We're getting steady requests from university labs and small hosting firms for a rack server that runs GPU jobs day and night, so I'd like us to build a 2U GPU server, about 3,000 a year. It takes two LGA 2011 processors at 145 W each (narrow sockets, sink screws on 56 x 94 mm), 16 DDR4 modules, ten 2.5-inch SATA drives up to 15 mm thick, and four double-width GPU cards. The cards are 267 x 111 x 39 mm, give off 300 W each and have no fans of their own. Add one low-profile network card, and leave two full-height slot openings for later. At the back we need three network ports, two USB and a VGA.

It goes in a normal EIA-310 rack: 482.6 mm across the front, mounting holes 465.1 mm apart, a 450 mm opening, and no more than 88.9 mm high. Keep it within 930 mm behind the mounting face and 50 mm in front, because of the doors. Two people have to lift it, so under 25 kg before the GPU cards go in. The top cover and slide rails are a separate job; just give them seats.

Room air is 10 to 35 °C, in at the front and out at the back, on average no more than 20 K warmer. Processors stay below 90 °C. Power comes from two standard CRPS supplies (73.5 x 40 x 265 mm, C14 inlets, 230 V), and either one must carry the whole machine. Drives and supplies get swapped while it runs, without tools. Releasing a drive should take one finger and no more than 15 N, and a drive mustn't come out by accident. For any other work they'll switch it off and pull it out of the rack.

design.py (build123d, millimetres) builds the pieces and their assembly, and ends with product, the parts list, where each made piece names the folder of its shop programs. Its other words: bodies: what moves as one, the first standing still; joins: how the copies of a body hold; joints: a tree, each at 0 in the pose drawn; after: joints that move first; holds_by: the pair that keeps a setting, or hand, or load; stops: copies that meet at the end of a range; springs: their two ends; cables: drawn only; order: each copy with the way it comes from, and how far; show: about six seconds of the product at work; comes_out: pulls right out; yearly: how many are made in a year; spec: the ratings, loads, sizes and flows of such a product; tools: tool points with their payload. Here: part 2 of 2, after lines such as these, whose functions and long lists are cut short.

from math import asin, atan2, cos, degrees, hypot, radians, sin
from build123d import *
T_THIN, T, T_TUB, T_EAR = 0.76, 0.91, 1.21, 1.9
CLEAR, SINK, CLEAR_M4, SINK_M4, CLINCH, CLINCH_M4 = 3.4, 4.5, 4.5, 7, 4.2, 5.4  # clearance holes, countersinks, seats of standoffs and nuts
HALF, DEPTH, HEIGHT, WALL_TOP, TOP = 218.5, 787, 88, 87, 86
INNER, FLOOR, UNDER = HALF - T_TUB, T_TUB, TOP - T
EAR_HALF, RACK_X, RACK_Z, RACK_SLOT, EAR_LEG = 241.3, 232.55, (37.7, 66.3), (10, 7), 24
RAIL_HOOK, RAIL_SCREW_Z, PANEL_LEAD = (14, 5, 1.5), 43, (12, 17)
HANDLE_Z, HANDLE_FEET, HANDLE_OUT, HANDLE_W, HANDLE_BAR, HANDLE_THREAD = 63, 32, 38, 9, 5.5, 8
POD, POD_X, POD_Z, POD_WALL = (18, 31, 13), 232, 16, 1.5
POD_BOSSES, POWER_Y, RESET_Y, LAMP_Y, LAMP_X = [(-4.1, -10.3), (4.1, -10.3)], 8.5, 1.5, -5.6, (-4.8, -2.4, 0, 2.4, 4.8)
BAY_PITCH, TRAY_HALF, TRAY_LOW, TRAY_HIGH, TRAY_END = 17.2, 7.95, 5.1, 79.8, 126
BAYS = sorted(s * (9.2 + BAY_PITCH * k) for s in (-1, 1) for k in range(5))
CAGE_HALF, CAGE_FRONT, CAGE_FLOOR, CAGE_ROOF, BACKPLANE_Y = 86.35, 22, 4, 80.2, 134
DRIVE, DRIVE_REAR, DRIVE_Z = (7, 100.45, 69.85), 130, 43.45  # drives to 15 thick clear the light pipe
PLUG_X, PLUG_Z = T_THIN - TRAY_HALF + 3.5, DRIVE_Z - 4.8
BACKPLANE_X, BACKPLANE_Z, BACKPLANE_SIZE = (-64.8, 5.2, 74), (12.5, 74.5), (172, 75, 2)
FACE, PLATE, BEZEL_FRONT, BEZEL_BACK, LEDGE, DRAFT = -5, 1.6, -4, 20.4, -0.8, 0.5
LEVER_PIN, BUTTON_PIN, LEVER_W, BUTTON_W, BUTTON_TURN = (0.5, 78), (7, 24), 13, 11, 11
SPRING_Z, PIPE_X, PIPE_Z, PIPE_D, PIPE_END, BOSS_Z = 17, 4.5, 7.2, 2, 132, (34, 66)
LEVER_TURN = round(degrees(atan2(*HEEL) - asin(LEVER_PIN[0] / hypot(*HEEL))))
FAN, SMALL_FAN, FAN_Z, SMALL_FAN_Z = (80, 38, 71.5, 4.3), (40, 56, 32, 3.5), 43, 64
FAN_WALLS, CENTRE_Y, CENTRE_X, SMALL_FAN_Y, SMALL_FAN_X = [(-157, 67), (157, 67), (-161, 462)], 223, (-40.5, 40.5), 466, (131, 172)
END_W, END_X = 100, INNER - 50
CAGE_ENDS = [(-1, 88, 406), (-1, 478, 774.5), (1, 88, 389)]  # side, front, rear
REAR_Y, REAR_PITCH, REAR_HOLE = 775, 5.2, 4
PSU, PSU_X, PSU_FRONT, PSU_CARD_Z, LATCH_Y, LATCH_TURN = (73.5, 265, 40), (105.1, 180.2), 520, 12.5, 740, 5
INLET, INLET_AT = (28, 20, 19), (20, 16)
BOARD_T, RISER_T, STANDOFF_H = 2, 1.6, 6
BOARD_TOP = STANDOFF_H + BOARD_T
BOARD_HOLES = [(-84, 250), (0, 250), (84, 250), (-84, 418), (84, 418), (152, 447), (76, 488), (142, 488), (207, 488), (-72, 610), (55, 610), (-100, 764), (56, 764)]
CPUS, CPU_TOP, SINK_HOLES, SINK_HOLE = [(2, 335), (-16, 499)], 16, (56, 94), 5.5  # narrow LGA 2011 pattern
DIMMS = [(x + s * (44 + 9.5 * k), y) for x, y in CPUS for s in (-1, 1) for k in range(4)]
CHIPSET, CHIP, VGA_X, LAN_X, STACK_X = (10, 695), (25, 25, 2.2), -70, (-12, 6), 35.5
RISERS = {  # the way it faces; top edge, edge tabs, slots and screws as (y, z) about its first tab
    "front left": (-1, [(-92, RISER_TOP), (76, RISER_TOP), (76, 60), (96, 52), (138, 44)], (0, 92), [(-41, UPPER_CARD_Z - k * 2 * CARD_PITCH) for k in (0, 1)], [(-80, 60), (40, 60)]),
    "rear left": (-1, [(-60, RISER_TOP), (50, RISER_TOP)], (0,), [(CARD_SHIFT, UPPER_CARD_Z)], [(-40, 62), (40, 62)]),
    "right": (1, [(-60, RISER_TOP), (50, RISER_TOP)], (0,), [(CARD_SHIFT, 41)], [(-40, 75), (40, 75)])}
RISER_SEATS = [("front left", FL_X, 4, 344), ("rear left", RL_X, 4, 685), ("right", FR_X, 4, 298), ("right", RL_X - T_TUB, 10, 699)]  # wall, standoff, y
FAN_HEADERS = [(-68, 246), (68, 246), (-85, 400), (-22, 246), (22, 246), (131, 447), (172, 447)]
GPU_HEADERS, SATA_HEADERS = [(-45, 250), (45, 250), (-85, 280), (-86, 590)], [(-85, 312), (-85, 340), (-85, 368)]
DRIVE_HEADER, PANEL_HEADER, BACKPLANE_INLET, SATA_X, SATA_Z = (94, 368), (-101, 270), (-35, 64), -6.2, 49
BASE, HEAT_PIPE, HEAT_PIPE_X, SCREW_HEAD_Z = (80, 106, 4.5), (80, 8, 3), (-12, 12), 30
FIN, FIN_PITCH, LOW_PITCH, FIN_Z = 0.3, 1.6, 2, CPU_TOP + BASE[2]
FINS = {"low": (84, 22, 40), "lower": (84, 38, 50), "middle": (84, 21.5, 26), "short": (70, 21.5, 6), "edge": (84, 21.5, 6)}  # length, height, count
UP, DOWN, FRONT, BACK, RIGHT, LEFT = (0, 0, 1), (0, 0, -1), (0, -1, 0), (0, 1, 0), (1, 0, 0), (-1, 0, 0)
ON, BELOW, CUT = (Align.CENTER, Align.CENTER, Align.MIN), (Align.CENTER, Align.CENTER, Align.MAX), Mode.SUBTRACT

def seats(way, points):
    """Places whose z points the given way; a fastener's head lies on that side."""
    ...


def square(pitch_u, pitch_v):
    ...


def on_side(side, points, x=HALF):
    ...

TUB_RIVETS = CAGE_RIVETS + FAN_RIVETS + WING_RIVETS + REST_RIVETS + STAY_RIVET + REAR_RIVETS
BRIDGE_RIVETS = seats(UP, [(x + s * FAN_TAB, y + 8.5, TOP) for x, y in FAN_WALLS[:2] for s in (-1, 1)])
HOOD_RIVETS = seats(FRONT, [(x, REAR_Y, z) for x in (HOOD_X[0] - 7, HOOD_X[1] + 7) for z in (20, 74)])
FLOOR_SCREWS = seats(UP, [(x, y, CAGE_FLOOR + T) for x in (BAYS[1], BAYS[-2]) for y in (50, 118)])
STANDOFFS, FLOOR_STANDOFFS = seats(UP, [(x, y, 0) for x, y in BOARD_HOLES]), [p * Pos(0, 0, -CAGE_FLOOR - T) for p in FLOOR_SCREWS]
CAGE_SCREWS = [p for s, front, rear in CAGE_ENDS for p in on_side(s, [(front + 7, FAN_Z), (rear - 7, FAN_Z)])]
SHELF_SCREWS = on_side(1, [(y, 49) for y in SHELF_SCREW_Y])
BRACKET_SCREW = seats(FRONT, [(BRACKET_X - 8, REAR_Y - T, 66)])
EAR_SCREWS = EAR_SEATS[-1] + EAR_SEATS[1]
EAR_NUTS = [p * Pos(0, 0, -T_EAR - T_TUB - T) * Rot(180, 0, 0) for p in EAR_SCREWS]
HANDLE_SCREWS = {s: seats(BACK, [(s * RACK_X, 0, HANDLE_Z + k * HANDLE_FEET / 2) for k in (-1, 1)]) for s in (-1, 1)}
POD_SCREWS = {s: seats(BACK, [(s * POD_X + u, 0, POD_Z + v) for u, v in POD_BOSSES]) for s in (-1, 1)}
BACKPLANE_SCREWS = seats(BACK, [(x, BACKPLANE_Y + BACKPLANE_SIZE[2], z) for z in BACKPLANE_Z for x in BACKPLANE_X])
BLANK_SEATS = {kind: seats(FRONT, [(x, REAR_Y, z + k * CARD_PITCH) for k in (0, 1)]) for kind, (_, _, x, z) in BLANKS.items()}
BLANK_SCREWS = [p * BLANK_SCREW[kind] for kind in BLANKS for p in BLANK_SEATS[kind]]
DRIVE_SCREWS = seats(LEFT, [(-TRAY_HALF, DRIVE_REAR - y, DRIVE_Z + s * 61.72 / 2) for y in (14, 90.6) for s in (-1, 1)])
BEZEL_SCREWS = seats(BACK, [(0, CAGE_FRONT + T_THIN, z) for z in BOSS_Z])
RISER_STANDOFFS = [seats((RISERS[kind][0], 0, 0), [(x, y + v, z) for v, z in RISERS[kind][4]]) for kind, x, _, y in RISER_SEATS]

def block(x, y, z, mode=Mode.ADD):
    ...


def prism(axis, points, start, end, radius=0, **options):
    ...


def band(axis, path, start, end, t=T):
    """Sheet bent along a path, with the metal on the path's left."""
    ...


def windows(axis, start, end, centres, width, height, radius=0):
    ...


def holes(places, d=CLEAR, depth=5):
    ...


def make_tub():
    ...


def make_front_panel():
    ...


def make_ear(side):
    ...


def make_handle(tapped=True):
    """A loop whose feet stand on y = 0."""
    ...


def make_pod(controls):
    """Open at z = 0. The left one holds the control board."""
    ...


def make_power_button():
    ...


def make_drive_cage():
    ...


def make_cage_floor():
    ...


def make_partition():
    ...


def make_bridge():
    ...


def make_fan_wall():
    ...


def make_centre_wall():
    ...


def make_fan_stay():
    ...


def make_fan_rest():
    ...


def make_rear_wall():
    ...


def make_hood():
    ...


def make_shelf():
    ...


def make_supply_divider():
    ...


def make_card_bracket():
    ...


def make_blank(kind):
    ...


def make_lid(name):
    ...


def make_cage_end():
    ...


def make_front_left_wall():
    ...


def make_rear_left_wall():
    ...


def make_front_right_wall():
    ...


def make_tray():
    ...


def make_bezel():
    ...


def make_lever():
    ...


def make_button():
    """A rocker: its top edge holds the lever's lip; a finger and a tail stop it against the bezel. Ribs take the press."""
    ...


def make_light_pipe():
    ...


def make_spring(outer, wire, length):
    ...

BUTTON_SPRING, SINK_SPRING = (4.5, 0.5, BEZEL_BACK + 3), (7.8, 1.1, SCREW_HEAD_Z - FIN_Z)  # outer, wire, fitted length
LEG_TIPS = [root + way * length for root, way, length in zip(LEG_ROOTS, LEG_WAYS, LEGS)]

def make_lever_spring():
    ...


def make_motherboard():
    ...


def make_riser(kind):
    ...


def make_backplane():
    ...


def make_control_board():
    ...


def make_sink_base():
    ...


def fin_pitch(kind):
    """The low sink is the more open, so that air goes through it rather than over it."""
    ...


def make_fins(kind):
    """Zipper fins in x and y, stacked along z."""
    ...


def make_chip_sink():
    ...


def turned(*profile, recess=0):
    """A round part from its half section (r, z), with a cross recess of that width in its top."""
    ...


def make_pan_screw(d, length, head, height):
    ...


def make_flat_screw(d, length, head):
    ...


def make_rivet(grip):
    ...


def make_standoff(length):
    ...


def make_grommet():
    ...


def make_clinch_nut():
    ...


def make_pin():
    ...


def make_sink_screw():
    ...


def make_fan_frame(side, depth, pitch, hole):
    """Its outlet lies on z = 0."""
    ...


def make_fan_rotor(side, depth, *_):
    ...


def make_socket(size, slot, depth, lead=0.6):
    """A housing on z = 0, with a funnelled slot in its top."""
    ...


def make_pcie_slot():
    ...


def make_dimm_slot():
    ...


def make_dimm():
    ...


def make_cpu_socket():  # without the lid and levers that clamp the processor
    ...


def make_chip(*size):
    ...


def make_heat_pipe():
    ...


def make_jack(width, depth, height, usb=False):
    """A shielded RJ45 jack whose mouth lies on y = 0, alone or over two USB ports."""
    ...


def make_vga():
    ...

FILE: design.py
def make_drive():
    t, length, width = DRIVE
    x = T_THIN - TRAY_HALF
    with BuildPart() as drive:
        block((x, x + t), (DRIVE_REAR - length, DRIVE_REAR), (DRIVE_Z - width / 2, DRIVE_Z + width / 2))
        block((x, x + t), (DRIVE_REAR - 5, DRIVE_REAR), (PLUG_Z - 21.5, PLUG_Z + 21.5), CUT)
        block((PLUG_X - 0.6, PLUG_X + 0.6), (DRIVE_REAR - 5, DRIVE_REAR), (PLUG_Z - 17, PLUG_Z + 17))
        holes(DRIVE_SCREWS, 3, 5)
    return drive.part

def make_supply():
    w, length, h = PSU
    rear = PSU_FRONT + length
    with BuildPart() as supply:
        block((-w / 2, w / 2), (PSU_FRONT, rear), (FLOOR, FLOOR + h))
        chamfer(supply.edges().filter_by(Axis.Y), 1)
        block((-31, 31), (PSU_FRONT - 11, PSU_FRONT), (PSU_CARD_Z - 0.8, PSU_CARD_Z + 0.8))  # 25-pair edge
        block((8.5, 19.5), (LATCH_Y - 2, rear), (h - 5, h + 2), CUT)
        windows("y", rear - INLET[2], rear, [INLET_AT], *INLET[:2])
        holes(seats(BACK, [(-16, rear, FLOOR + h / 2)]), 36, 3)
        band("x", [(rear, 5), (rear + 24, 5), (rear + 24, 37), (rear, 37)], 1, 5, 2.5)
    return supply.part


def make_inlet():
    """IEC C14, with its mouth on z = 0; the earth pin leads by 3."""
    with BuildPart() as inlet:
        Box(*INLET, align=BELOW)
        windows("z", -17, 0, [(0, 0)], 24.25, 16.3, 2)
        for x, y, long in ((-7, -2, 12), (7, -2, 12), (0, 2, 15)):
            block((x - 1, x + 1), (y - 2, y + 2), (-17, long - 17))
    return inlet.part


def make_supply_latch():
    top = FLOOR + PSU[2]
    with BuildPart() as latch:
        prism("x", [(LATCH_Y, top - 1.5), (LATCH_Y + 62, top - 1.5), (LATCH_Y + 62, top), (LATCH_Y + 24, top), (LATCH_Y + 24, top + 1.6),
                    (LATCH_Y + 22, top + 1.6), (LATCH_Y + 17, top), (LATCH_Y, top)], 9, 19)
        block((8.5, 19.5), (LATCH_Y, LATCH_Y + 1.5), (top - 1.5, top))
    return latch.part


def make_switch():
    with BuildPart() as switch:
        Box(6, 6, 3.5, align=ON)
        holes([Pos(0, 0, 3.5)], 3.6, 1.25)
    return switch.part


def make_plunger():
    return turned((0, 2.5), (1.75, 2.5), (1.75, 11), (0, 11))


# Places
CARRIERS = [Pos(x, 0, 0) for x in BAYS]
FAN_SEATS = seats(FRONT, [(x, y, FAN_Z) for x, y in FAN_WALLS] + [(x, CENTRE_Y, FAN_Z) for x in CENTRE_X])
SMALL_FAN_SEATS = seats(FRONT, [(x, SMALL_FAN_Y, SMALL_FAN_Z) for x in SMALL_FAN_X])
PODS = {s: seats(FRONT, [(s * POD_X, -T_EAR, POD_Z)])[0] for s in (-1, 1)}
SWITCH = PODS[-1] * Pos(0, POWER_Y, RISER_T)
BACKPLANE = seats(FRONT, [(0, BACKPLANE_Y + BACKPLANE_SIZE[2], 0)])[0]
RISER_X = [x + RISERS[kind][0] * gap for kind, x, gap, _ in RISER_SEATS]
RISER_PLACES = [Plane((x, y, 0), x_dir=(0, RISERS[kind][0], 0), z_dir=(RISERS[kind][0], 0, 0)).location for x, (kind, _, _, y) in zip(RISER_X, RISER_SEATS)]
BOARD_SLOTS = [(x + RISERS[kind][0] * RISER_T / 2, y + v) for x, (kind, _, _, y) in zip(RISER_X, RISER_SEATS) for v in RISERS[kind][2]]
CARD_SLOTS = [p for x, (kind, _, _, y) in zip(RISER_X, RISER_SEATS)
              for p in seats((RISERS[kind][0], 0, 0), [(x + RISERS[kind][0] * RISER_T, y + v, z) for v, z in RISERS[kind][3]])]
SINK_SCREWS = [Pos(x + u, y + v) for x, y in CPUS for u, v in square(*SINK_HOLES)]


def fin_place(cpu, kind, first=0, z=FIN_Z):
    x, y = CPUS[cpu]
    return seats(RIGHT, [(x + (first - (FINS[("low", "lower")[cpu]][2] - 1) / 2) * fin_pitch(kind) - FIN / 2, y - FINS[kind][0] / 2, z)])[0]


def fan_screws(places, fan):
    return [p * Pos(u, v, -T) * Rot(180, 0, 0) for p in places for u, v in square(fan[2], fan[2])]


def copies(part, places):
    return [part.moved(p) for p in places]


def each_carrier(places):
    return [c * p for c in CARRIERS for p in places]


if __name__ == "__main__":
    flat_screw, board_screw, short_rivet = make_flat_screw(3, 4, SINK), make_pan_screw(3, 5, 5.6, 2.4), make_rivet(2 * T)
    upper = FIN_Z + FINS["lower"][1]
    assembly = Compound(children=[
        Location() * make_tub(),  # Tub-1
        Location() * make_front_panel(),  # Front panel-1
        Location() * make_ear(-1),  # Left ear-1
        Location() * make_ear(1),  # Right ear-1
        *copies(make_handle(), [Pos(s * RACK_X, -T_EAR, HANDLE_Z) for s in (-1, 1)]),  # Handle
        PODS[-1] * make_pod(True),  # Control pod-1
        PODS[1] * make_pod(False),  # Plain pod-1
        PODS[-1] * make_control_board(),  # Control board-1
        SWITCH * make_switch(),  # Power switch-1
        SWITCH * make_plunger(),  # Switch plunger-1
        SWITCH * Pos(0, 0, 8.6) * make_power_button(),  # Power button-1
        on_side(-1, [PANEL_LEAD])[0] * make_grommet(),  # Grommet-1
        Location() * make_drive_cage(),  # Drive cage-1
        Location() * make_cage_floor(),  # Cage floor-1
        Location() * make_partition(),  # Partition-1
        Location() * make_bridge(),  # Bridge-1
        BACKPLANE * make_backplane(),  # Backplane-1
        *copies(make_socket((40, 4.4, 8.5), (34.6, 1.6), 5, 0.9), [BACKPLANE * Pos(x + PLUG_X, PLUG_Z, BACKPLANE_SIZE[2]) * Rot(0, 0, 90) for x in BAYS]),  # Drive socket
        *copies(make_fan_wall(), [Pos(x, y) for x, y in FAN_WALLS]),  # Fan wall
        Pos(0, CENTRE_Y) * make_centre_wall(),  # Centre fan wall-1
        Location() * make_fan_stay(),  # Fan stay-1
        Location() * make_fan_rest(),  # Fan rest-1
        *copies(make_fan_frame(*FAN), FAN_SEATS),  # Fan frame
        *copies(make_fan_rotor(*FAN), FAN_SEATS),  # Fan rotor
        *copies(make_fan_frame(*SMALL_FAN), SMALL_FAN_SEATS),  # Small fan frame
        *copies(make_fan_rotor(*SMALL_FAN), SMALL_FAN_SEATS),  # Small fan rotor
        Location() * make_rear_wall(),  # Rear wall-1
        Location() * make_hood(),  # Hood-1
        Location() * make_shelf(),  # Shelf-1
        Location() * make_supply_divider(),  # Supply divider-1
        Location() * make_card_bracket(),  # Card bracket-1
        *copies(make_blank("full"), BLANK_SEATS["full"]),  # Full blank
        *copies(make_blank("low"), BLANK_SEATS["low"]),  # Low blank
        Location() * make_lid("front left"),  # Front left lid-1
        Location() * make_lid("rear left"),  # Rear left lid-1
        Location() * make_lid("front right"),  # Front right lid-1
        Location() * make_front_left_wall(),  # Front left wall-1
        Location() * make_rear_left_wall(),  # Rear left wall-1
        Location() * make_front_right_wall(),  # Front right wall-1

        *copies(make_cage_end(), [Pos(s * END_X, y) * Rot(0, 0, turn) for s, *ends in CAGE_ENDS for y, turn in zip(ends, (0, 180))]),  # Cage end
        RISER_PLACES[0] * make_riser("front left"),  # Front left riser-1
        RISER_PLACES[1] * make_riser("rear left"),  # Rear left riser-1
        *copies(make_riser("right"), RISER_PLACES[2:]),  # Right riser
        *copies(make_pcie_slot(), CARD_SLOTS),  # Card slot
        Pos(0, 0, STANDOFF_H) * make_motherboard(),  # Motherboard-1
        *copies(make_pcie_slot(), [Pos(x, y, BOARD_TOP) * Rot(0, 0, 90) for x, y in BOARD_SLOTS]),  # Riser socket
        *copies(make_socket((68, 9, 18), (62.6, 2), 9, 1.5), seats(BACK, [(x, PSU_FRONT - 20, PSU_CARD_Z) for x in PSU_X])),  # Supply socket
        *copies(make_cpu_socket(), [Pos(x, y, BOARD_TOP) for x, y in CPUS]),  # Processor socket
        *copies(make_chip(45, 52.5, 5), [Pos(x, y, CPU_TOP - 5) for x, y in CPUS]),  # Processor
        *copies(make_dimm_slot(), [Pos(x, y, BOARD_TOP) for x, y in DIMMS]),  # Memory slot
        *copies(make_dimm(), [Pos(x, y, BOARD_TOP + 2.4) for x, y in DIMMS]),  # Memory module
        Pos(*CHIPSET, BOARD_TOP) * make_chip(*CHIP),  # Chipset-1
        Pos(*CHIPSET, BOARD_TOP + CHIP[2]) * make_chip_sink(),  # Chipset sink-1
        Pos(VGA_X, REAR_Y, BOARD_TOP) * make_vga(),  # VGA socket-1
        *copies(make_jack(16, 21, 13.5), [Pos(x, REAR_Y, BOARD_TOP) for x in LAN_X]),  # Network jack
        Pos(STACK_X, REAR_Y, BOARD_TOP) * make_jack(19, 27, 31, usb=True),  # Port stack-1
        *copies(make_sink_base(), [Pos(x, y, CPU_TOP) for x, y in CPUS]),  # Sink base
        *copies(make_heat_pipe(), [Pos(x + u, y, FIN_Z - HEAT_PIPE[2]) for x, y in CPUS for u in HEAT_PIPE_X]),  # Heat pipe
        fin_place(0, "low") * make_fins("low"),  # Low fins-1
        fin_place(1, "lower") * make_fins("lower"),  # Lower fins-1
        fin_place(1, "middle", 12, upper) * make_fins("middle"),  # Middle fins-1
        *copies(make_fins("short"), [fin_place(1, "short", k, upper) for k in (6, 38)]),  # Short fins
        *copies(make_fins("edge"), [fin_place(1, "edge", k, upper) for k in (0, 44)]),  # Edge fins

        *copies(make_spring(*SINK_SPRING), [p * Pos(0, 0, FIN_Z) for p in SINK_SCREWS]),  # Sink spring
        *copies(make_sink_screw(), [p * Pos(0, 0, SCREW_HEAD_Z) for p in SINK_SCREWS]),  # Sink screw
        *copies(make_supply(), [Pos(x, 0) for x in PSU_X]),  # Power supply
        *copies(make_inlet(), [p * Rot(0, 0, 180) for p in seats(BACK, [(x + INLET_AT[0], PSU_FRONT + PSU[1], INLET_AT[1]) for x in PSU_X])]),  # Mains inlet
        *copies(make_supply_latch(), [Pos(x, 0) for x in PSU_X]),  # Supply latch
        *copies(make_tray(), CARRIERS),  # Tray
        *copies(make_bezel(), CARRIERS),  # Bezel
        *copies(make_lever(), CARRIERS),  # Lever
        *copies(make_button(), CARRIERS),  # Release button
        *copies(make_pin(), each_carrier(seats(RIGHT, [(-8, *LEVER_PIN), (-8, *BUTTON_PIN)]))),  # Pivot pin
        *copies(make_lever_spring(), CARRIERS),  # Lever spring
        *copies(make_spring(*BUTTON_SPRING), each_carrier(seats(FRONT, [(0, BEZEL_BACK, SPRING_Z)]))),  # Button spring
        *copies(make_light_pipe(), each_carrier(seats(BACK, [(PIPE_X, BEZEL_FRONT, PIPE_Z)]))),  # Light pipe
        *copies(make_drive(), CARRIERS),  # Drive
        *copies(flat_screw, each_carrier(DRIVE_SCREWS)),  # Drive screw
        *copies(make_pan_screw(2.2, 6.5, 4.2, 1.8), each_carrier(BEZEL_SCREWS)),  # Bezel screw
        *copies(make_rivet(T_TUB + T), TUB_RIVETS),  # Tub rivet
        *copies(short_rivet, BRIDGE_RIVETS + HOOD_RIVETS),  # Short rivet
        *copies(make_standoff(STANDOFF_H), STANDOFFS),  # Standoff
        *copies(make_standoff(CAGE_FLOOR), FLOOR_STANDOFFS),  # Floor standoff
        *copies(make_standoff(4), sum(RISER_STANDOFFS[:3], [])),  # Riser standoff
        *copies(make_standoff(10), RISER_STANDOFFS[3]),  # Long standoff
        *copies(board_screw, [p * Pos(0, 0, gap + RISER_T) for row, (_, _, gap, _) in zip(RISER_STANDOFFS, RISER_SEATS) for p in row]),  # Riser screw
        *copies(board_screw, [Pos(x, y, BOARD_TOP) for x, y in BOARD_HOLES]),  # Board screw
        *copies(board_screw, BACKPLANE_SCREWS),  # Backplane screw
        *copies(flat_screw, FLOOR_SCREWS),  # Floor screw
        *copies(flat_screw, CAGE_SCREWS),  # Cage screw
        *copies(flat_screw, SHELF_SCREWS + BRACKET_SCREW),  # Shelf screw
        *copies(flat_screw, BLANK_SCREWS),  # Blank screw
        *copies(make_clinch_nut(), EAR_NUTS),  # Ear nut
        *copies(make_flat_screw(4, 6, SINK_M4), EAR_SCREWS),  # Ear screw
        *copies(make_flat_screw(4, 8, SINK_M4), HANDLE_SCREWS[-1] + HANDLE_SCREWS[1]),  # Handle screw
        *copies(make_flat_screw(2.2, 8, SINK), POD_SCREWS[-1] + POD_SCREWS[1]),  # Pod screw
        *copies(make_pan_screw(4.8, 9.5, 8, 2.5), fan_screws(FAN_SEATS, FAN)),  # Fan screw
        *copies(make_pan_screw(4, 6, 6.6, 2.4), fan_screws(SMALL_FAN_SEATS, SMALL_FAN)),  # Small fan screw
    ])


def named(piece, *span):
    """Copies of a piece by their numbers: named("Pin", 3) is 1 to 3, named("Pin", 4, 6) is 4 to 6."""
    return [f"{piece}-{k}" for k in range(span[0] if span[1:] else 1, span[-1] + 1)]


def share(piece, n, each):
    """The copies that belong to unit n, when every unit has so many."""
    return named(piece, (n - 1) * each + 1, n * each)


def put(names, way=UP, travel=100):
    return {"put": [names] if isinstance(names, str) else names, "from": way, "travel": travel}


def group(name, first, *steps):
    return {"group": name, "steps": [{"put": first if isinstance(first, list) else [first]}, *steps]}


def made(name, material, finish, **more):
    return {name: {"folder": name.lower().replace(" ", "_"), "material": material, "finish": finish, **more}}


def bought(name, finish, grams, material="mild steel", **more):
    return {"bought": name, "finish": finish, "grams": grams, "material": material, **more}


def screw(name, d, pitch, start, end, grams=0.5):
    return bought(name, "zinc steel", grams, threads=[{"male": True, "d": d, "pitch": pitch, "from": [0, 0, start], "to": [0, 0, end]}])


def tapped(d, pitch, runs):
    return [{"male": False, "d": d, "pitch": pitch, "from": a, "to": b} for a, b in runs]


def fan_steps(n, kind="Fan"):
    return [put([f"{kind} frame-{n}", f"{kind} rotor-{n}"], FRONT, 60), put(share(f"{kind} screw", n, 4), BACK, 15)]


def carrier_steps(n):
    return group(f"carrier {n}", f"Bezel-{n}", put(f"Button spring-{n}", FRONT, 30),
                 put(f"Release button-{n}", FRONT, 20), put(f"Lever spring-{n}", FRONT, 25),
                 {"put": [f"Lever-{n}"], "path": [[0, 0, 1.5], [0, -20, 0]]}, put(share("Pivot pin", n, 2), RIGHT, 20),
                 put(f"Tray-{n}", BACK, 120), put(share("Bezel screw", n, 2), BACK, 10), put(f"Drive-{n}", RIGHT, 30),
                 put(share("Drive screw", n, 4), LEFT, 10), put(f"Light pipe-{n}", BACK, 140))


def riser_steps(n, riser, slots, way):
    return [group(f"riser {n}", riser, put(slots, way, 15)), {"put": [f"@riser {n}"], "path": [[2 * way[0], 0, 0], [0, 0, -90]]}, put(share("Riser screw", n, 2), way, 10)]


def lead(finish, d, *points):
    """A cable through points, each given with the way that it runs there."""
    return {"d": d, "finish": finish, "through": [["frame", list(p), list(way)] for p, way in points]}


def cores(finish, d, *points):
    """A feed and its black return, side by side."""
    return [lead(colour, d, *[(Vector(p) + Vector(1, 1, 1) * side * d / 3, way) for p, way in points]) for colour, side in ((finish, 1), ("black plastic", -1))]


def plug(header):
    return (*header, BOARD_TOP + 8)


GALVANISED, ZINC, V0 = "galvanised steel DX51D", "zinc steel", "PC-ABS V0"
SHEET_PIECES = ["Tub", "Drive cage", "Cage floor", "Partition", "Bridge", "Fan wall", "Centre fan wall", "Rear wall", "Hood", "Shelf", "Card bracket",
                "Full blank", "Low blank", "Front left lid", "Rear left lid", "Front right lid", "Front left wall", "Rear left wall",
                "Front right wall", "Cage end", "Tray", "Left ear", "Right ear", "Supply divider", "Fan stay", "Fan rest"]
BOARDS = ["Motherboard", "Backplane", "Control board", "Front left riser", "Rear left riser", "Right riser"]
CAGES = ["Front left", "Rear left", "Front right"]
SLOTS_ON = ["Front left riser-1", "Front left riser-1", "Rear left riser-1", "Right riser-1", "Right riser-2"]
ON_BOARD = [*named("Riser socket", 5), *named("Supply socket", 2), *named("Processor socket", 2), *named("Memory slot", 16), "Chipset-1",
            "VGA socket-1", *named("Network jack", 2), "Port stack-1"]
TUB_STANDOFFS = named("Standoff", len(STANDOFFS)) + named("Floor standoff", len(FLOOR_STANDOFFS))
UPPER_FINS = ["Middle fins-1", *named("Short fins", 2), *named("Edge fins", 2)]
TEN, TWO = range(1, 11), (1, 2)
FLAT_M3 = screw("countersunk screw M3x4, small head, locking patch", 3, 0.5, -0.75, -4, 0.25)
MAIN_FAN, LITTLE_FAN = "fan 80 x 38 12 V 30 W 120 CFM 600 Pa, four-pin PWM", "fan 40 x 56 12 V 15 W 30 CFM 800 Pa, four-pin PWM"
SUPPLY, TACT = "power supply CRPS 265, 2000 W, 230 V in, 12 V out, self-cooled", "tactile switch 6 x 6 x 11, surface mount, 1.6 N"
PCIE = bought("PCIe x16 connector, 164 contacts, surface mount", "black plastic", 9, "PA6-GF30 V0")
ROTORS = [(f"Fan rotor-{n}", p) for n, p in enumerate(FAN_SEATS, 1)] + [(f"Small fan rotor-{n}", p) for n, p in enumerate(SMALL_FAN_SEATS, 1)]
SPIN = {f"fan {n}": 720 for n in range(1, len(ROTORS) + 1)}

product = {
    "name": "2U GPU server",
    "yearly": 3000,
    "pieces": {
        **{k: v for name in SHEET_PIECES for k, v in made(name, GALVANISED, ZINC).items()},
        **{k: v for name in BOARDS for k, v in made(name, "FR4", "#1d5a3c plastic").items()},
        **{k: v for name in ("Lower fins", "Middle fins", "Short fins", "Edge fins") for k, v in made(name, "aluminium 1050-H14", "nickel").items()},
        **made("Front panel", "steel DC01", "#4b4d52 paint"),
        **made("Handle", "zinc", "#dcdcde paint"),
        **made("Control pod", V0, "#dcdcde plastic"),
        **made("Plain pod", V0, "#dcdcde plastic"),
        **made("Power button", V0, "#c0485a plastic"),
        **made("Bezel", V0, "#2c2d30 plastic"),
        **made("Lever", V0, "#4b4d52 plastic"),
        **made("Release button", V0, "#96505f plastic"),
        **made("Light pipe", "PC", "clear"),
        **made("Lever spring", "stainless spring steel 301", "stainless steel"),
        **made("Button spring", "spring steel", "steel"),
        **made("Sink spring", "spring steel", "steel"),
        **made("Sink base", "copper", "copper"),
        **made("Low fins", "copper", "copper"),
        **made("Chipset sink", "aluminium 6063-T6", "aluminium"),
        "Fan frame": bought(MAIN_FAN, "black plastic", 130, "PBT-GF30 V0"),
        "Fan rotor": bought(MAIN_FAN, "black plastic", 60, "PBT-GF30 V0"),
        "Small fan frame": bought(LITTLE_FAN, "black plastic", 60, "PBT-GF30 V0"),
        "Small fan rotor": bought(LITTLE_FAN, "black plastic", 25, "PBT-GF30 V0"),
        "Power supply": bought(SUPPLY, ZINC, 1300),
        "Mains inlet": bought(SUPPLY, "black plastic", 8, "PA6-GF30 V0"),
        "Supply latch": bought(SUPPLY, "#96505f plastic", 6, V0, flexible=True),
        "Power switch": bought(TACT, "black plastic", 0.3, "PA6"),
        "Switch plunger": bought(TACT, "black plastic", 0.1, "PA6"),
        "Card slot": PCIE,
        "Riser socket": PCIE,
        "Drive socket": bought("SAS drive connector SFF-8482, 29 contacts", "black plastic", 2, "PA6-GF30 V0"),
        "Supply socket": bought("card-edge power connector, 25 pairs, right angle, 170 A", "black plastic", 25, "PA6-GF30 V0"),
        "Processor socket": bought("LGA 2011 socket with narrow loading frame", "stainless steel", 150, "stainless steel 304",
                                   threads=tapped(4, 0.7, [([u, v, 6], [u, v, 0]) for u, v in square(*SINK_HOLES)])),
        "Memory slot": bought("DDR4 DIMM connector, 288 contacts, with latches", "#252c4a plastic", 9, "PA6-GF30 V0"),
        "Chipset": bought("chipset, ball grid 25 x 25, 6.5 W", "black plastic", 4, "FR4"),
        "VGA socket": bought("VGA socket DE-15, right angle", "#34458c plastic", 9, "PBT-GF30 V0"),
        "Network jack": bought("shielded RJ45 jack with magnetics", "nickel", 6, "brass C260"),
        "Port stack": bought("shielded RJ45 jack over two USB 3.0 ports", "nickel", 16, "brass C260"),
        "Heat pipe": bought("heat pipe 6 x 80, flattened to 8 x 3", "copper", 7, "copper"),
        "Processor": bought("processor LGA 2011, 145 W", "nickel", 50, "copper"),
        "Memory module": bought("DDR4 DIMM, 4 W", "#2c4438 plastic", 18, "FR4"),
        "Drive": bought("2.5-inch SATA drive, 7 mm, 4 W", "aluminium", 70, "aluminium A380",
                        threads=tapped(3, 0.5, [(list((p * Pos(0, 0, -T_THIN)).position), list((p * Pos(0, 0, -5)).position)) for p in DRIVE_SCREWS])),
        "Grommet": bought("rubber grommet for a 6 mm hole, 6 x 4, 1.5 mm panel", "black rubber", 0.23, "rubber"),
        "Ear nut": {"bought": "CLINCH M4"},
        "Pivot pin": bought("knurled pin 2 x 16 for plastics", "stainless steel", 0.4, "stainless steel 304"),
        "Standoff": {"bought": "STANDOFF M3x6"},
        **{name: {"bought": "STANDOFF M3x4"} for name in ("Floor standoff", "Riser standoff")},
        "Long standoff": {"bought": "STANDOFF M3x10"},
        **{name: {"bought": "ISO7045 M3x5"} for name in ("Riser screw", "Board screw", "Backplane screw")},
        **{name: FLAT_M3 for name in ("Drive screw", "Floor screw", "Cage screw", "Shelf screw", "Blank screw")},
        "Bezel screw": {"bought": "TAPPING 2.2x6.5"},
        "Small fan screw": screw("self-tapping fan screw 4 x 6", 4, -1.4, 0, -6, 0.8),
        "Fan screw": screw("self-tapping fan screw 4.8 x 9.5", 4.8, -1.6, 0, -9.5, 1.5),
        "Pod screw": screw("countersunk screw for plastics 2.2 x 8", 2.2, -1, -1.15, -8, 0.2),
        "Ear screw": screw("countersunk screw M4x6, small head, locking patch", 4, 0.7, -1.5, -6, 0.6),
        "Handle screw": screw("countersunk screw M4x8, small head, locking patch", 4, 0.7, -1.5, -8, 0.8),
        "Sink screw": screw("heat sink shoulder screw M4, shoulder 5 x 16", 4, 0.7, -16, -21, 4),
        "Tub rivet": bought("steel blind rivet 3.2 x 6, countersunk, grip 0.5 to 3", ZINC, 0.3, set=True),
        "Short rivet": bought("steel blind rivet 3.2 x 6, countersunk, grip 0.5 to 3", ZINC, 0.3, set=True)},
    "bodies": {
        "frame": ["Tub-1"],
        **{f"carrier {n}": [f"{p}-{n}" for p in ("Tray", "Bezel", "Light pipe", "Drive", "Lever spring", "Button spring")]
           + share("Pivot pin", n, 2) + share("Bezel screw", n, 2) + share("Drive screw", n, 4) for n in TEN},
        **{f"lever {n}": [f"Lever-{n}"] for n in TEN},
        **{f"button {n}": [f"Release button-{n}"] for n in TEN},
        **{f"supply {n}": [f"Power supply-{n}", f"Mains inlet-{n}"] for n in TWO},
        **{f"latch {n}": [f"Supply latch-{n}"] for n in TWO},
        **{f"fan {n}": [rotor] for n, (rotor, _) in enumerate(ROTORS, 1)},
        "power": ["Switch plunger-1", "Power button-1"]},
    "joins": [
        *[[s, "Tub-1", "press"] for s in TUB_STANDOFFS],
        *[[s, "Front panel-1", "press"] for s in named("Ear nut", 4)],
        *[[s, f"{cage} wall-1", "press"] for n, cage in enumerate(CAGES, 1) for s in share("Riser standoff", n, 2)],
        *[[s, "Rear left wall-1", "press"] for s in named("Long standoff", 2)],
        *[[p, f"{cage} lid-1", "weld"] for n, cage in enumerate(CAGES, 1) for p in [f"{cage} wall-1", *share("Cage end", n, 2)]],  # spot welds
        ["Bridge-1", "Drive cage-1", "weld"], ["Card bracket-1", "Shelf-1", "weld"], ["Fan stay-1", "Fan wall-3", "weld"],  # spot welds
        *[[p, "Motherboard-1", "solder"] for p in ON_BOARD],
        *[[p, riser, "solder"] for p, riser in zip(named("Card slot", 5), SLOTS_ON)],
        *[[p, "Backplane-1", "solder"] for p in named("Drive socket", 10)],
        ["Power switch-1", "Control board-1", "solder"],
        ["Chipset sink-1", "Chipset-1", "glue"],  # thermal adhesive
        *[[f"Memory module-{n}", f"Memory slot-{n}", "snap"] for n in range(1, 17)],
        *[[f"Sink base-{n}", f"Processor-{n}", "rests"] for n in TWO],  # pressed on with 240 N by its four springs
        *[[p, f"Sink base-{n}", "solder"] for n, fins in zip(TWO, ("Low fins-1", "Lower fins-1")) for p in [fins, *share("Heat pipe", n, 2)]],
        *[[p, "Lower fins-1", "solder"] for p in UPPER_FINS],
        *[[p, f"Bezel-{n}", "press"] for n in TEN for p in share("Pivot pin", n, 2)],
        *[[f"Light pipe-{n}", f"Bezel-{n}", "glue"] for n in TEN]],
    "joints": [
        # past its range the lever's heel cams the carrier out by 2 mm, and the lever opens on; the range is that with the carrier home
        *[j for n, x in zip(TEN, BAYS) for j in (
            {"name": f"carrier {n}", "type": "slide", "on": "frame", "moves": f"carrier {n}", "at": [x, 70, DRIVE_Z], "axis": FRONT, "range": [0, 135],
             "comes_out": True, "after": {f"button {n}": BUTTON_TURN, f"lever {n}": LEVER_TURN}},
            {"name": f"lever {n}", "type": "hinge", "on": f"carrier {n}", "moves": f"lever {n}", "at": [x, *LEVER_PIN], "axis": LEFT, "range": [0, LEVER_TURN],
             "after": {f"button {n}": BUTTON_TURN}, "holds_by": [f"Release button-{n}", f"Lever-{n}"]},
            {"name": f"button {n}", "type": "hinge", "on": f"carrier {n}", "moves": f"button {n}", "at": [x, *BUTTON_PIN], "axis": RIGHT, "range": [0, BUTTON_TURN]})],
        *[j for n, x in zip(TWO, PSU_X) for j in (
            {"name": f"supply {n}", "type": "slide", "on": "frame", "moves": f"supply {n}", "at": [x, 650, 21], "axis": BACK, "range": [0, 280],
             "comes_out": True, "after": {f"latch {n}": LATCH_TURN}},
            {"name": f"latch {n}", "type": "hinge", "on": f"supply {n}", "moves": f"latch {n}", "at": [x + 14, LATCH_Y + 0.75, FLOOR + PSU[2] - 0.75], "axis": LEFT,
             "range": [0, LATCH_TURN], "holds_by": [f"Supply latch-{n}", f"Power supply-{n}"]})],
        *[{"name": f"fan {n}", "type": "hinge", "on": "frame", "moves": f"fan {n}", "at": list(p.position), "axis": BACK} for n, (_, p) in enumerate(ROTORS, 1)],
        {"name": "power", "type": "slide", "on": "frame", "moves": "power", "at": list(SWITCH.position), "axis": BACK, "range": [0, 0.25]}],

    "stops": [
        *[{"joint": f"{joint} {n}", "at": at, "between": pair} for n in TEN for joint, at, pair in (
            ("carrier", 0, [f"Bezel-{n}", "Drive cage-1"]),
            ("lever", 0, [f"Lever-{n}", f"Bezel-{n}"]), ("lever", LEVER_TURN, [f"Lever-{n}", "Front panel-1"]),
            ("button", 0, [f"Release button-{n}", f"Bezel-{n}"]), ("button", BUTTON_TURN, [f"Release button-{n}", f"Bezel-{n}"]))],
        *[{"joint": f"supply {n}", "at": 0, "between": [f"Power supply-{n}", f"Supply socket-{n}"]} for n in TWO]],
    "springs": [s for n, x in zip(TEN, BAYS) for s in (
        {"copy": f"Button spring-{n}", "from": [f"carrier {n}", [x, BEZEL_BACK, SPRING_Z]], "to": [f"button {n}", [x, BEZEL_BACK - BUTTON_SPRING[2], SPRING_Z]]},
        {"copy": f"Lever spring-{n}", "from": [f"carrier {n}", list(LEG_TIPS[1] + (x, 0, 0))], "to": [f"lever {n}", list(LEG_TIPS[0] + (x, 0, 0))]})],
    "cables": [
        *cores("#b4452a plastic", 2, ((-129, 48, 71), RIGHT), ((-98, 58, 72), BACK), ((-97, 150, 30), BACK), ((-97, 222, 28), BACK), ((-80, 238, 28), RIGHT), (plug(FAN_HEADERS[0]), DOWN)),
        *cores("#c9a227 plastic", 2, ((129, 48, 71), LEFT), ((97, 56, 72), BACK), ((95, 80, 40), DOWN), ((99, 130, 13), BACK), ((99, 225, 13), BACK), ((80, 236, 28), LEFT), (plug(FAN_HEADERS[1]), DOWN)),
        *cores("#7a4a48 plastic", 2, ((-133, 445, 71), RIGHT), ((-103, 440, 68), RIGHT), ((-89, 430, 60), FRONT), (plug(FAN_HEADERS[2]), DOWN)),
        *[c for x, at in zip(CENTRE_X, FAN_HEADERS[3:]) for c in cores("black plastic", 2, ((x, CENTRE_Y, FAN_Z - 16), BACK), (plug(at), DOWN))],
        *[c for x, at in zip(SMALL_FAN_X, FAN_HEADERS[5:]) for c in cores("black plastic", 2, ((x, SMALL_FAN_Y - 19, SMALL_FAN_Z - 19.5), DOWN), (plug(at), DOWN))],
        lead("black plastic", 6, ((BACKPLANE_INLET[0], 146, BACKPLANE_INLET[1]), BACK), ((60, 165, 14), RIGHT), ((106, 200, 13), BACK), ((112, 330, 16), BACK), (plug(DRIVE_HEADER), DOWN)),
        *[lead("black plastic", 2.5, ((x + SATA_X, 144, SATA_Z), BACK), ((x / 2 - 46, 160, z), LEFT), ((lane, 178, z), BACK), ((lane, 295, z), BACK), (plug(SATA_HEADERS[n // 4]), DOWN))
          for n, x in enumerate(BAYS) for lane, z in [(-90 + 3 * (n % 2), 33 + 3 * (n // 2))]],
        *cores("grey plastic", 1, ((-227, -1, 17), RIGHT), ((-222.5, 4, 17), BACK), ((-HALF, *PANEL_LEAD), RIGHT), ((-112, 16, 12), RIGHT), ((-101, 60, 12), BACK),
               ((-103, 225, 8), BACK), ((-104, 250, 16), BACK), (plug(PANEL_HEADER), DOWN))],
    "order": [
        {"put": ["Tub-1"]}, put(TUB_STANDOFFS, DOWN, 10),
        group("rear", "Rear wall-1", put("Hood-1", BACK, 20), put(named("Short rivet", 5, 8), FRONT, 10),
              put(named("Full blank", 2) + named("Low blank", 2), FRONT, 10), put(named("Blank screw", 4), FRONT, 10)),
        put("@rear", BACK, 20), put(named("Tub rivet", 18, 20), DOWN, 10), put(named("Tub rivet", 21, 22), LEFT, 10), put(named("Tub rivet", 23, 24), RIGHT, 10),
        *[step for n in TWO for step in (group(f"fan wall {n}", f"Fan wall-{n}", *fan_steps(n)), put(f"@fan wall {n}"))],
        group("rear fan", "Fan wall-3", put("Fan stay-1", BACK, 10), *fan_steps(3)), put("@rear fan"), put("Fan rest-1"),
        group("centre fans", "Centre fan wall-1", *fan_steps(4), *fan_steps(5)), put("@centre fans"), put(named("Tub rivet", 5, 16), DOWN, 10), put("Tub rivet-17", LEFT, 10),
        put("Cage floor-1"), put(named("Floor screw", 4), UP, 10), put("Partition-1"),

        group("drive cage", "Drive cage-1", put("Bridge-1", UP, 30)), put("@drive cage"), put(named("Tub rivet", 4), DOWN, 10), put(named("Short rivet", 4), UP, 10),
        group("backplane", "Backplane-1", put(named("Drive socket", 10), FRONT, 15)),
        {"put": ["@backplane"], "path": [[0, 15, 0], [0, 0, 100]]}, {"put": named("Backplane screw", 6), "path": [[0, 25, 0], [0, 0, 100]]},
        group("motherboard", "Motherboard-1", put(ON_BOARD, UP, 40), put("Chipset sink-1", UP, 20)),
        {"put": ["@motherboard"], "path": [[0, -8, 0], [0, 0, 100]]}, put(named("Board screw", len(BOARD_HOLES)), UP, 10),
        put(named("Processor", 2)),
        group("low sink", "Sink base-1", put(named("Heat pipe", 2), UP, 10), put("Low fins-1", UP, 10)),
        group("tall sink", "Sink base-2", put(named("Heat pipe", 3, 4), UP, 10), put("Lower fins-1", UP, 10), put(UPPER_FINS, UP, 10)),
        put("@low sink"), put("@tall sink"), put(named("Sink spring", 8)), put(named("Sink screw", 8)), put(named("Memory module", 16)),
        group("shelf", "Shelf-1", put("Card bracket-1", UP, 10), *fan_steps(1, "Small fan"), *fan_steps(2, "Small fan")),
        put("Supply divider-1"), put("@shelf"), put(named("Shelf screw", 2), RIGHT, 10),
        {"put": ["Shelf screw-3"], "path": [[0, -8, 0], [-12, 0, 0], [0, 0, 50]]},
        group("front left wall", "Front left wall-1", put(named("Riser standoff", 2), RIGHT, 10)),
        group("front left cage", "Front left lid-1", put("@front left wall", DOWN, 10), put(named("Cage end", 2), DOWN, 10),
              *riser_steps(1, "Front left riser-1", named("Card slot", 2), LEFT)),
        group("rear left wall", "Rear left wall-1", put(named("Riser standoff", 3, 4), RIGHT, 10), put(named("Long standoff", 2), LEFT, 12)),
        group("rear left cage", "Rear left lid-1", put("@rear left wall", DOWN, 10), put(named("Cage end", 3, 4), DOWN, 10),
              *riser_steps(2, "Rear left riser-1", "Card slot-3", LEFT), *riser_steps(4, "Right riser-2", "Card slot-5", RIGHT)),
        group("front right wall", "Front right wall-1", put(named("Riser standoff", 5, 6), LEFT, 10)),
        group("front right cage", "Front right lid-1", put("@front right wall", DOWN, 10), put(named("Cage end", 5, 6), DOWN, 10),
              *riser_steps(3, "Right riser-1", "Card slot-4", RIGHT)),
        put("@front left cage"), put("@rear left cage"), put("@front right cage"), put(named("Cage screw", 4), LEFT, 10), put(named("Cage screw", 5, 6), RIGHT, 10),
        # the carriers really go in last, through the panel with their levers open; shut, they go in before it
        *[step for n in TEN for step in (carrier_steps(n), put(f"@carrier {n}", FRONT, 140))],
        group("front", "Front panel-1", put(named("Ear nut", 2), RIGHT, 10), put(named("Ear nut", 3, 4), LEFT, 10)), put("@front", FRONT, 30), put("Grommet-1", LEFT, 10),
        group("controls", "Control board-1", put(["Power switch-1", "Switch plunger-1"], FRONT, 10), put("Power button-1", FRONT, 10)),
        group("left ear", "Left ear-1", put("@controls", FRONT, 10), put(["Control pod-1", "Handle-1"], FRONT, 20), put(named("Pod screw", 2) + named("Handle screw", 2), BACK, 10)),
        group("right ear", "Right ear-1", put(["Plain pod-1", "Handle-2"], FRONT, 20), put(named("Pod screw", 3, 4) + named("Handle screw", 3, 4), BACK, 10)),
        put("@left ear", LEFT, 20), put(named("Ear screw", 2), LEFT, 10), put("@right ear", RIGHT, 20), put(named("Ear screw", 3, 4), RIGHT, 10),
        *[put([f"Power supply-{n}", f"Mains inlet-{n}", f"Supply latch-{n}"], BACK, 280) for n in TWO]],
    "show": [
        {"move": {"power": 0.25}, "seconds": 0.3}, {"move": {"power": 0}, "seconds": 0.2}, {"light": True, "seconds": 0.3},
        {"move": SPIN, "seconds": 1.5, "steady": True},
        {"move": {"button 7": BUTTON_TURN}, "seconds": 0.4}, {"move": {"lever 7": LEVER_TURN}, "seconds": 0.5}, {"move": {"carrier 7": 100}, "seconds": 1.2},
        {"move": {"carrier 7": 0}, "seconds": 1}, {"move": {"lever 7": 0}, "seconds": 0.4}, {"move": {"button 7": 0}, "seconds": 0.2}],
    "spec": {"size": [2 * EAR_HALF, None, HEIGHT], "volts": 230, "watts": 2000,
             "mates": [["Left ear-1", "rack 19 2U"], ["Drive-1", "drive 2.5"], ["Shelf-1", "CRPS bay"], ["Mains inlet-1", "C14"],
                       ["Network jack-1", "RJ45 jack"], ["Memory module-1", "DIMM"], ["Fan wall-1", "fan 80 seat"], ["Shelf-1", "fan 40 seat"]],
             "swap": {"pull": FRONT, "grip": "Lever-7", "release": "button 7", "tools": False},
             "air": {"in": FRONT, "watts": 1840, "rise": 20, "inlet": 35}}}
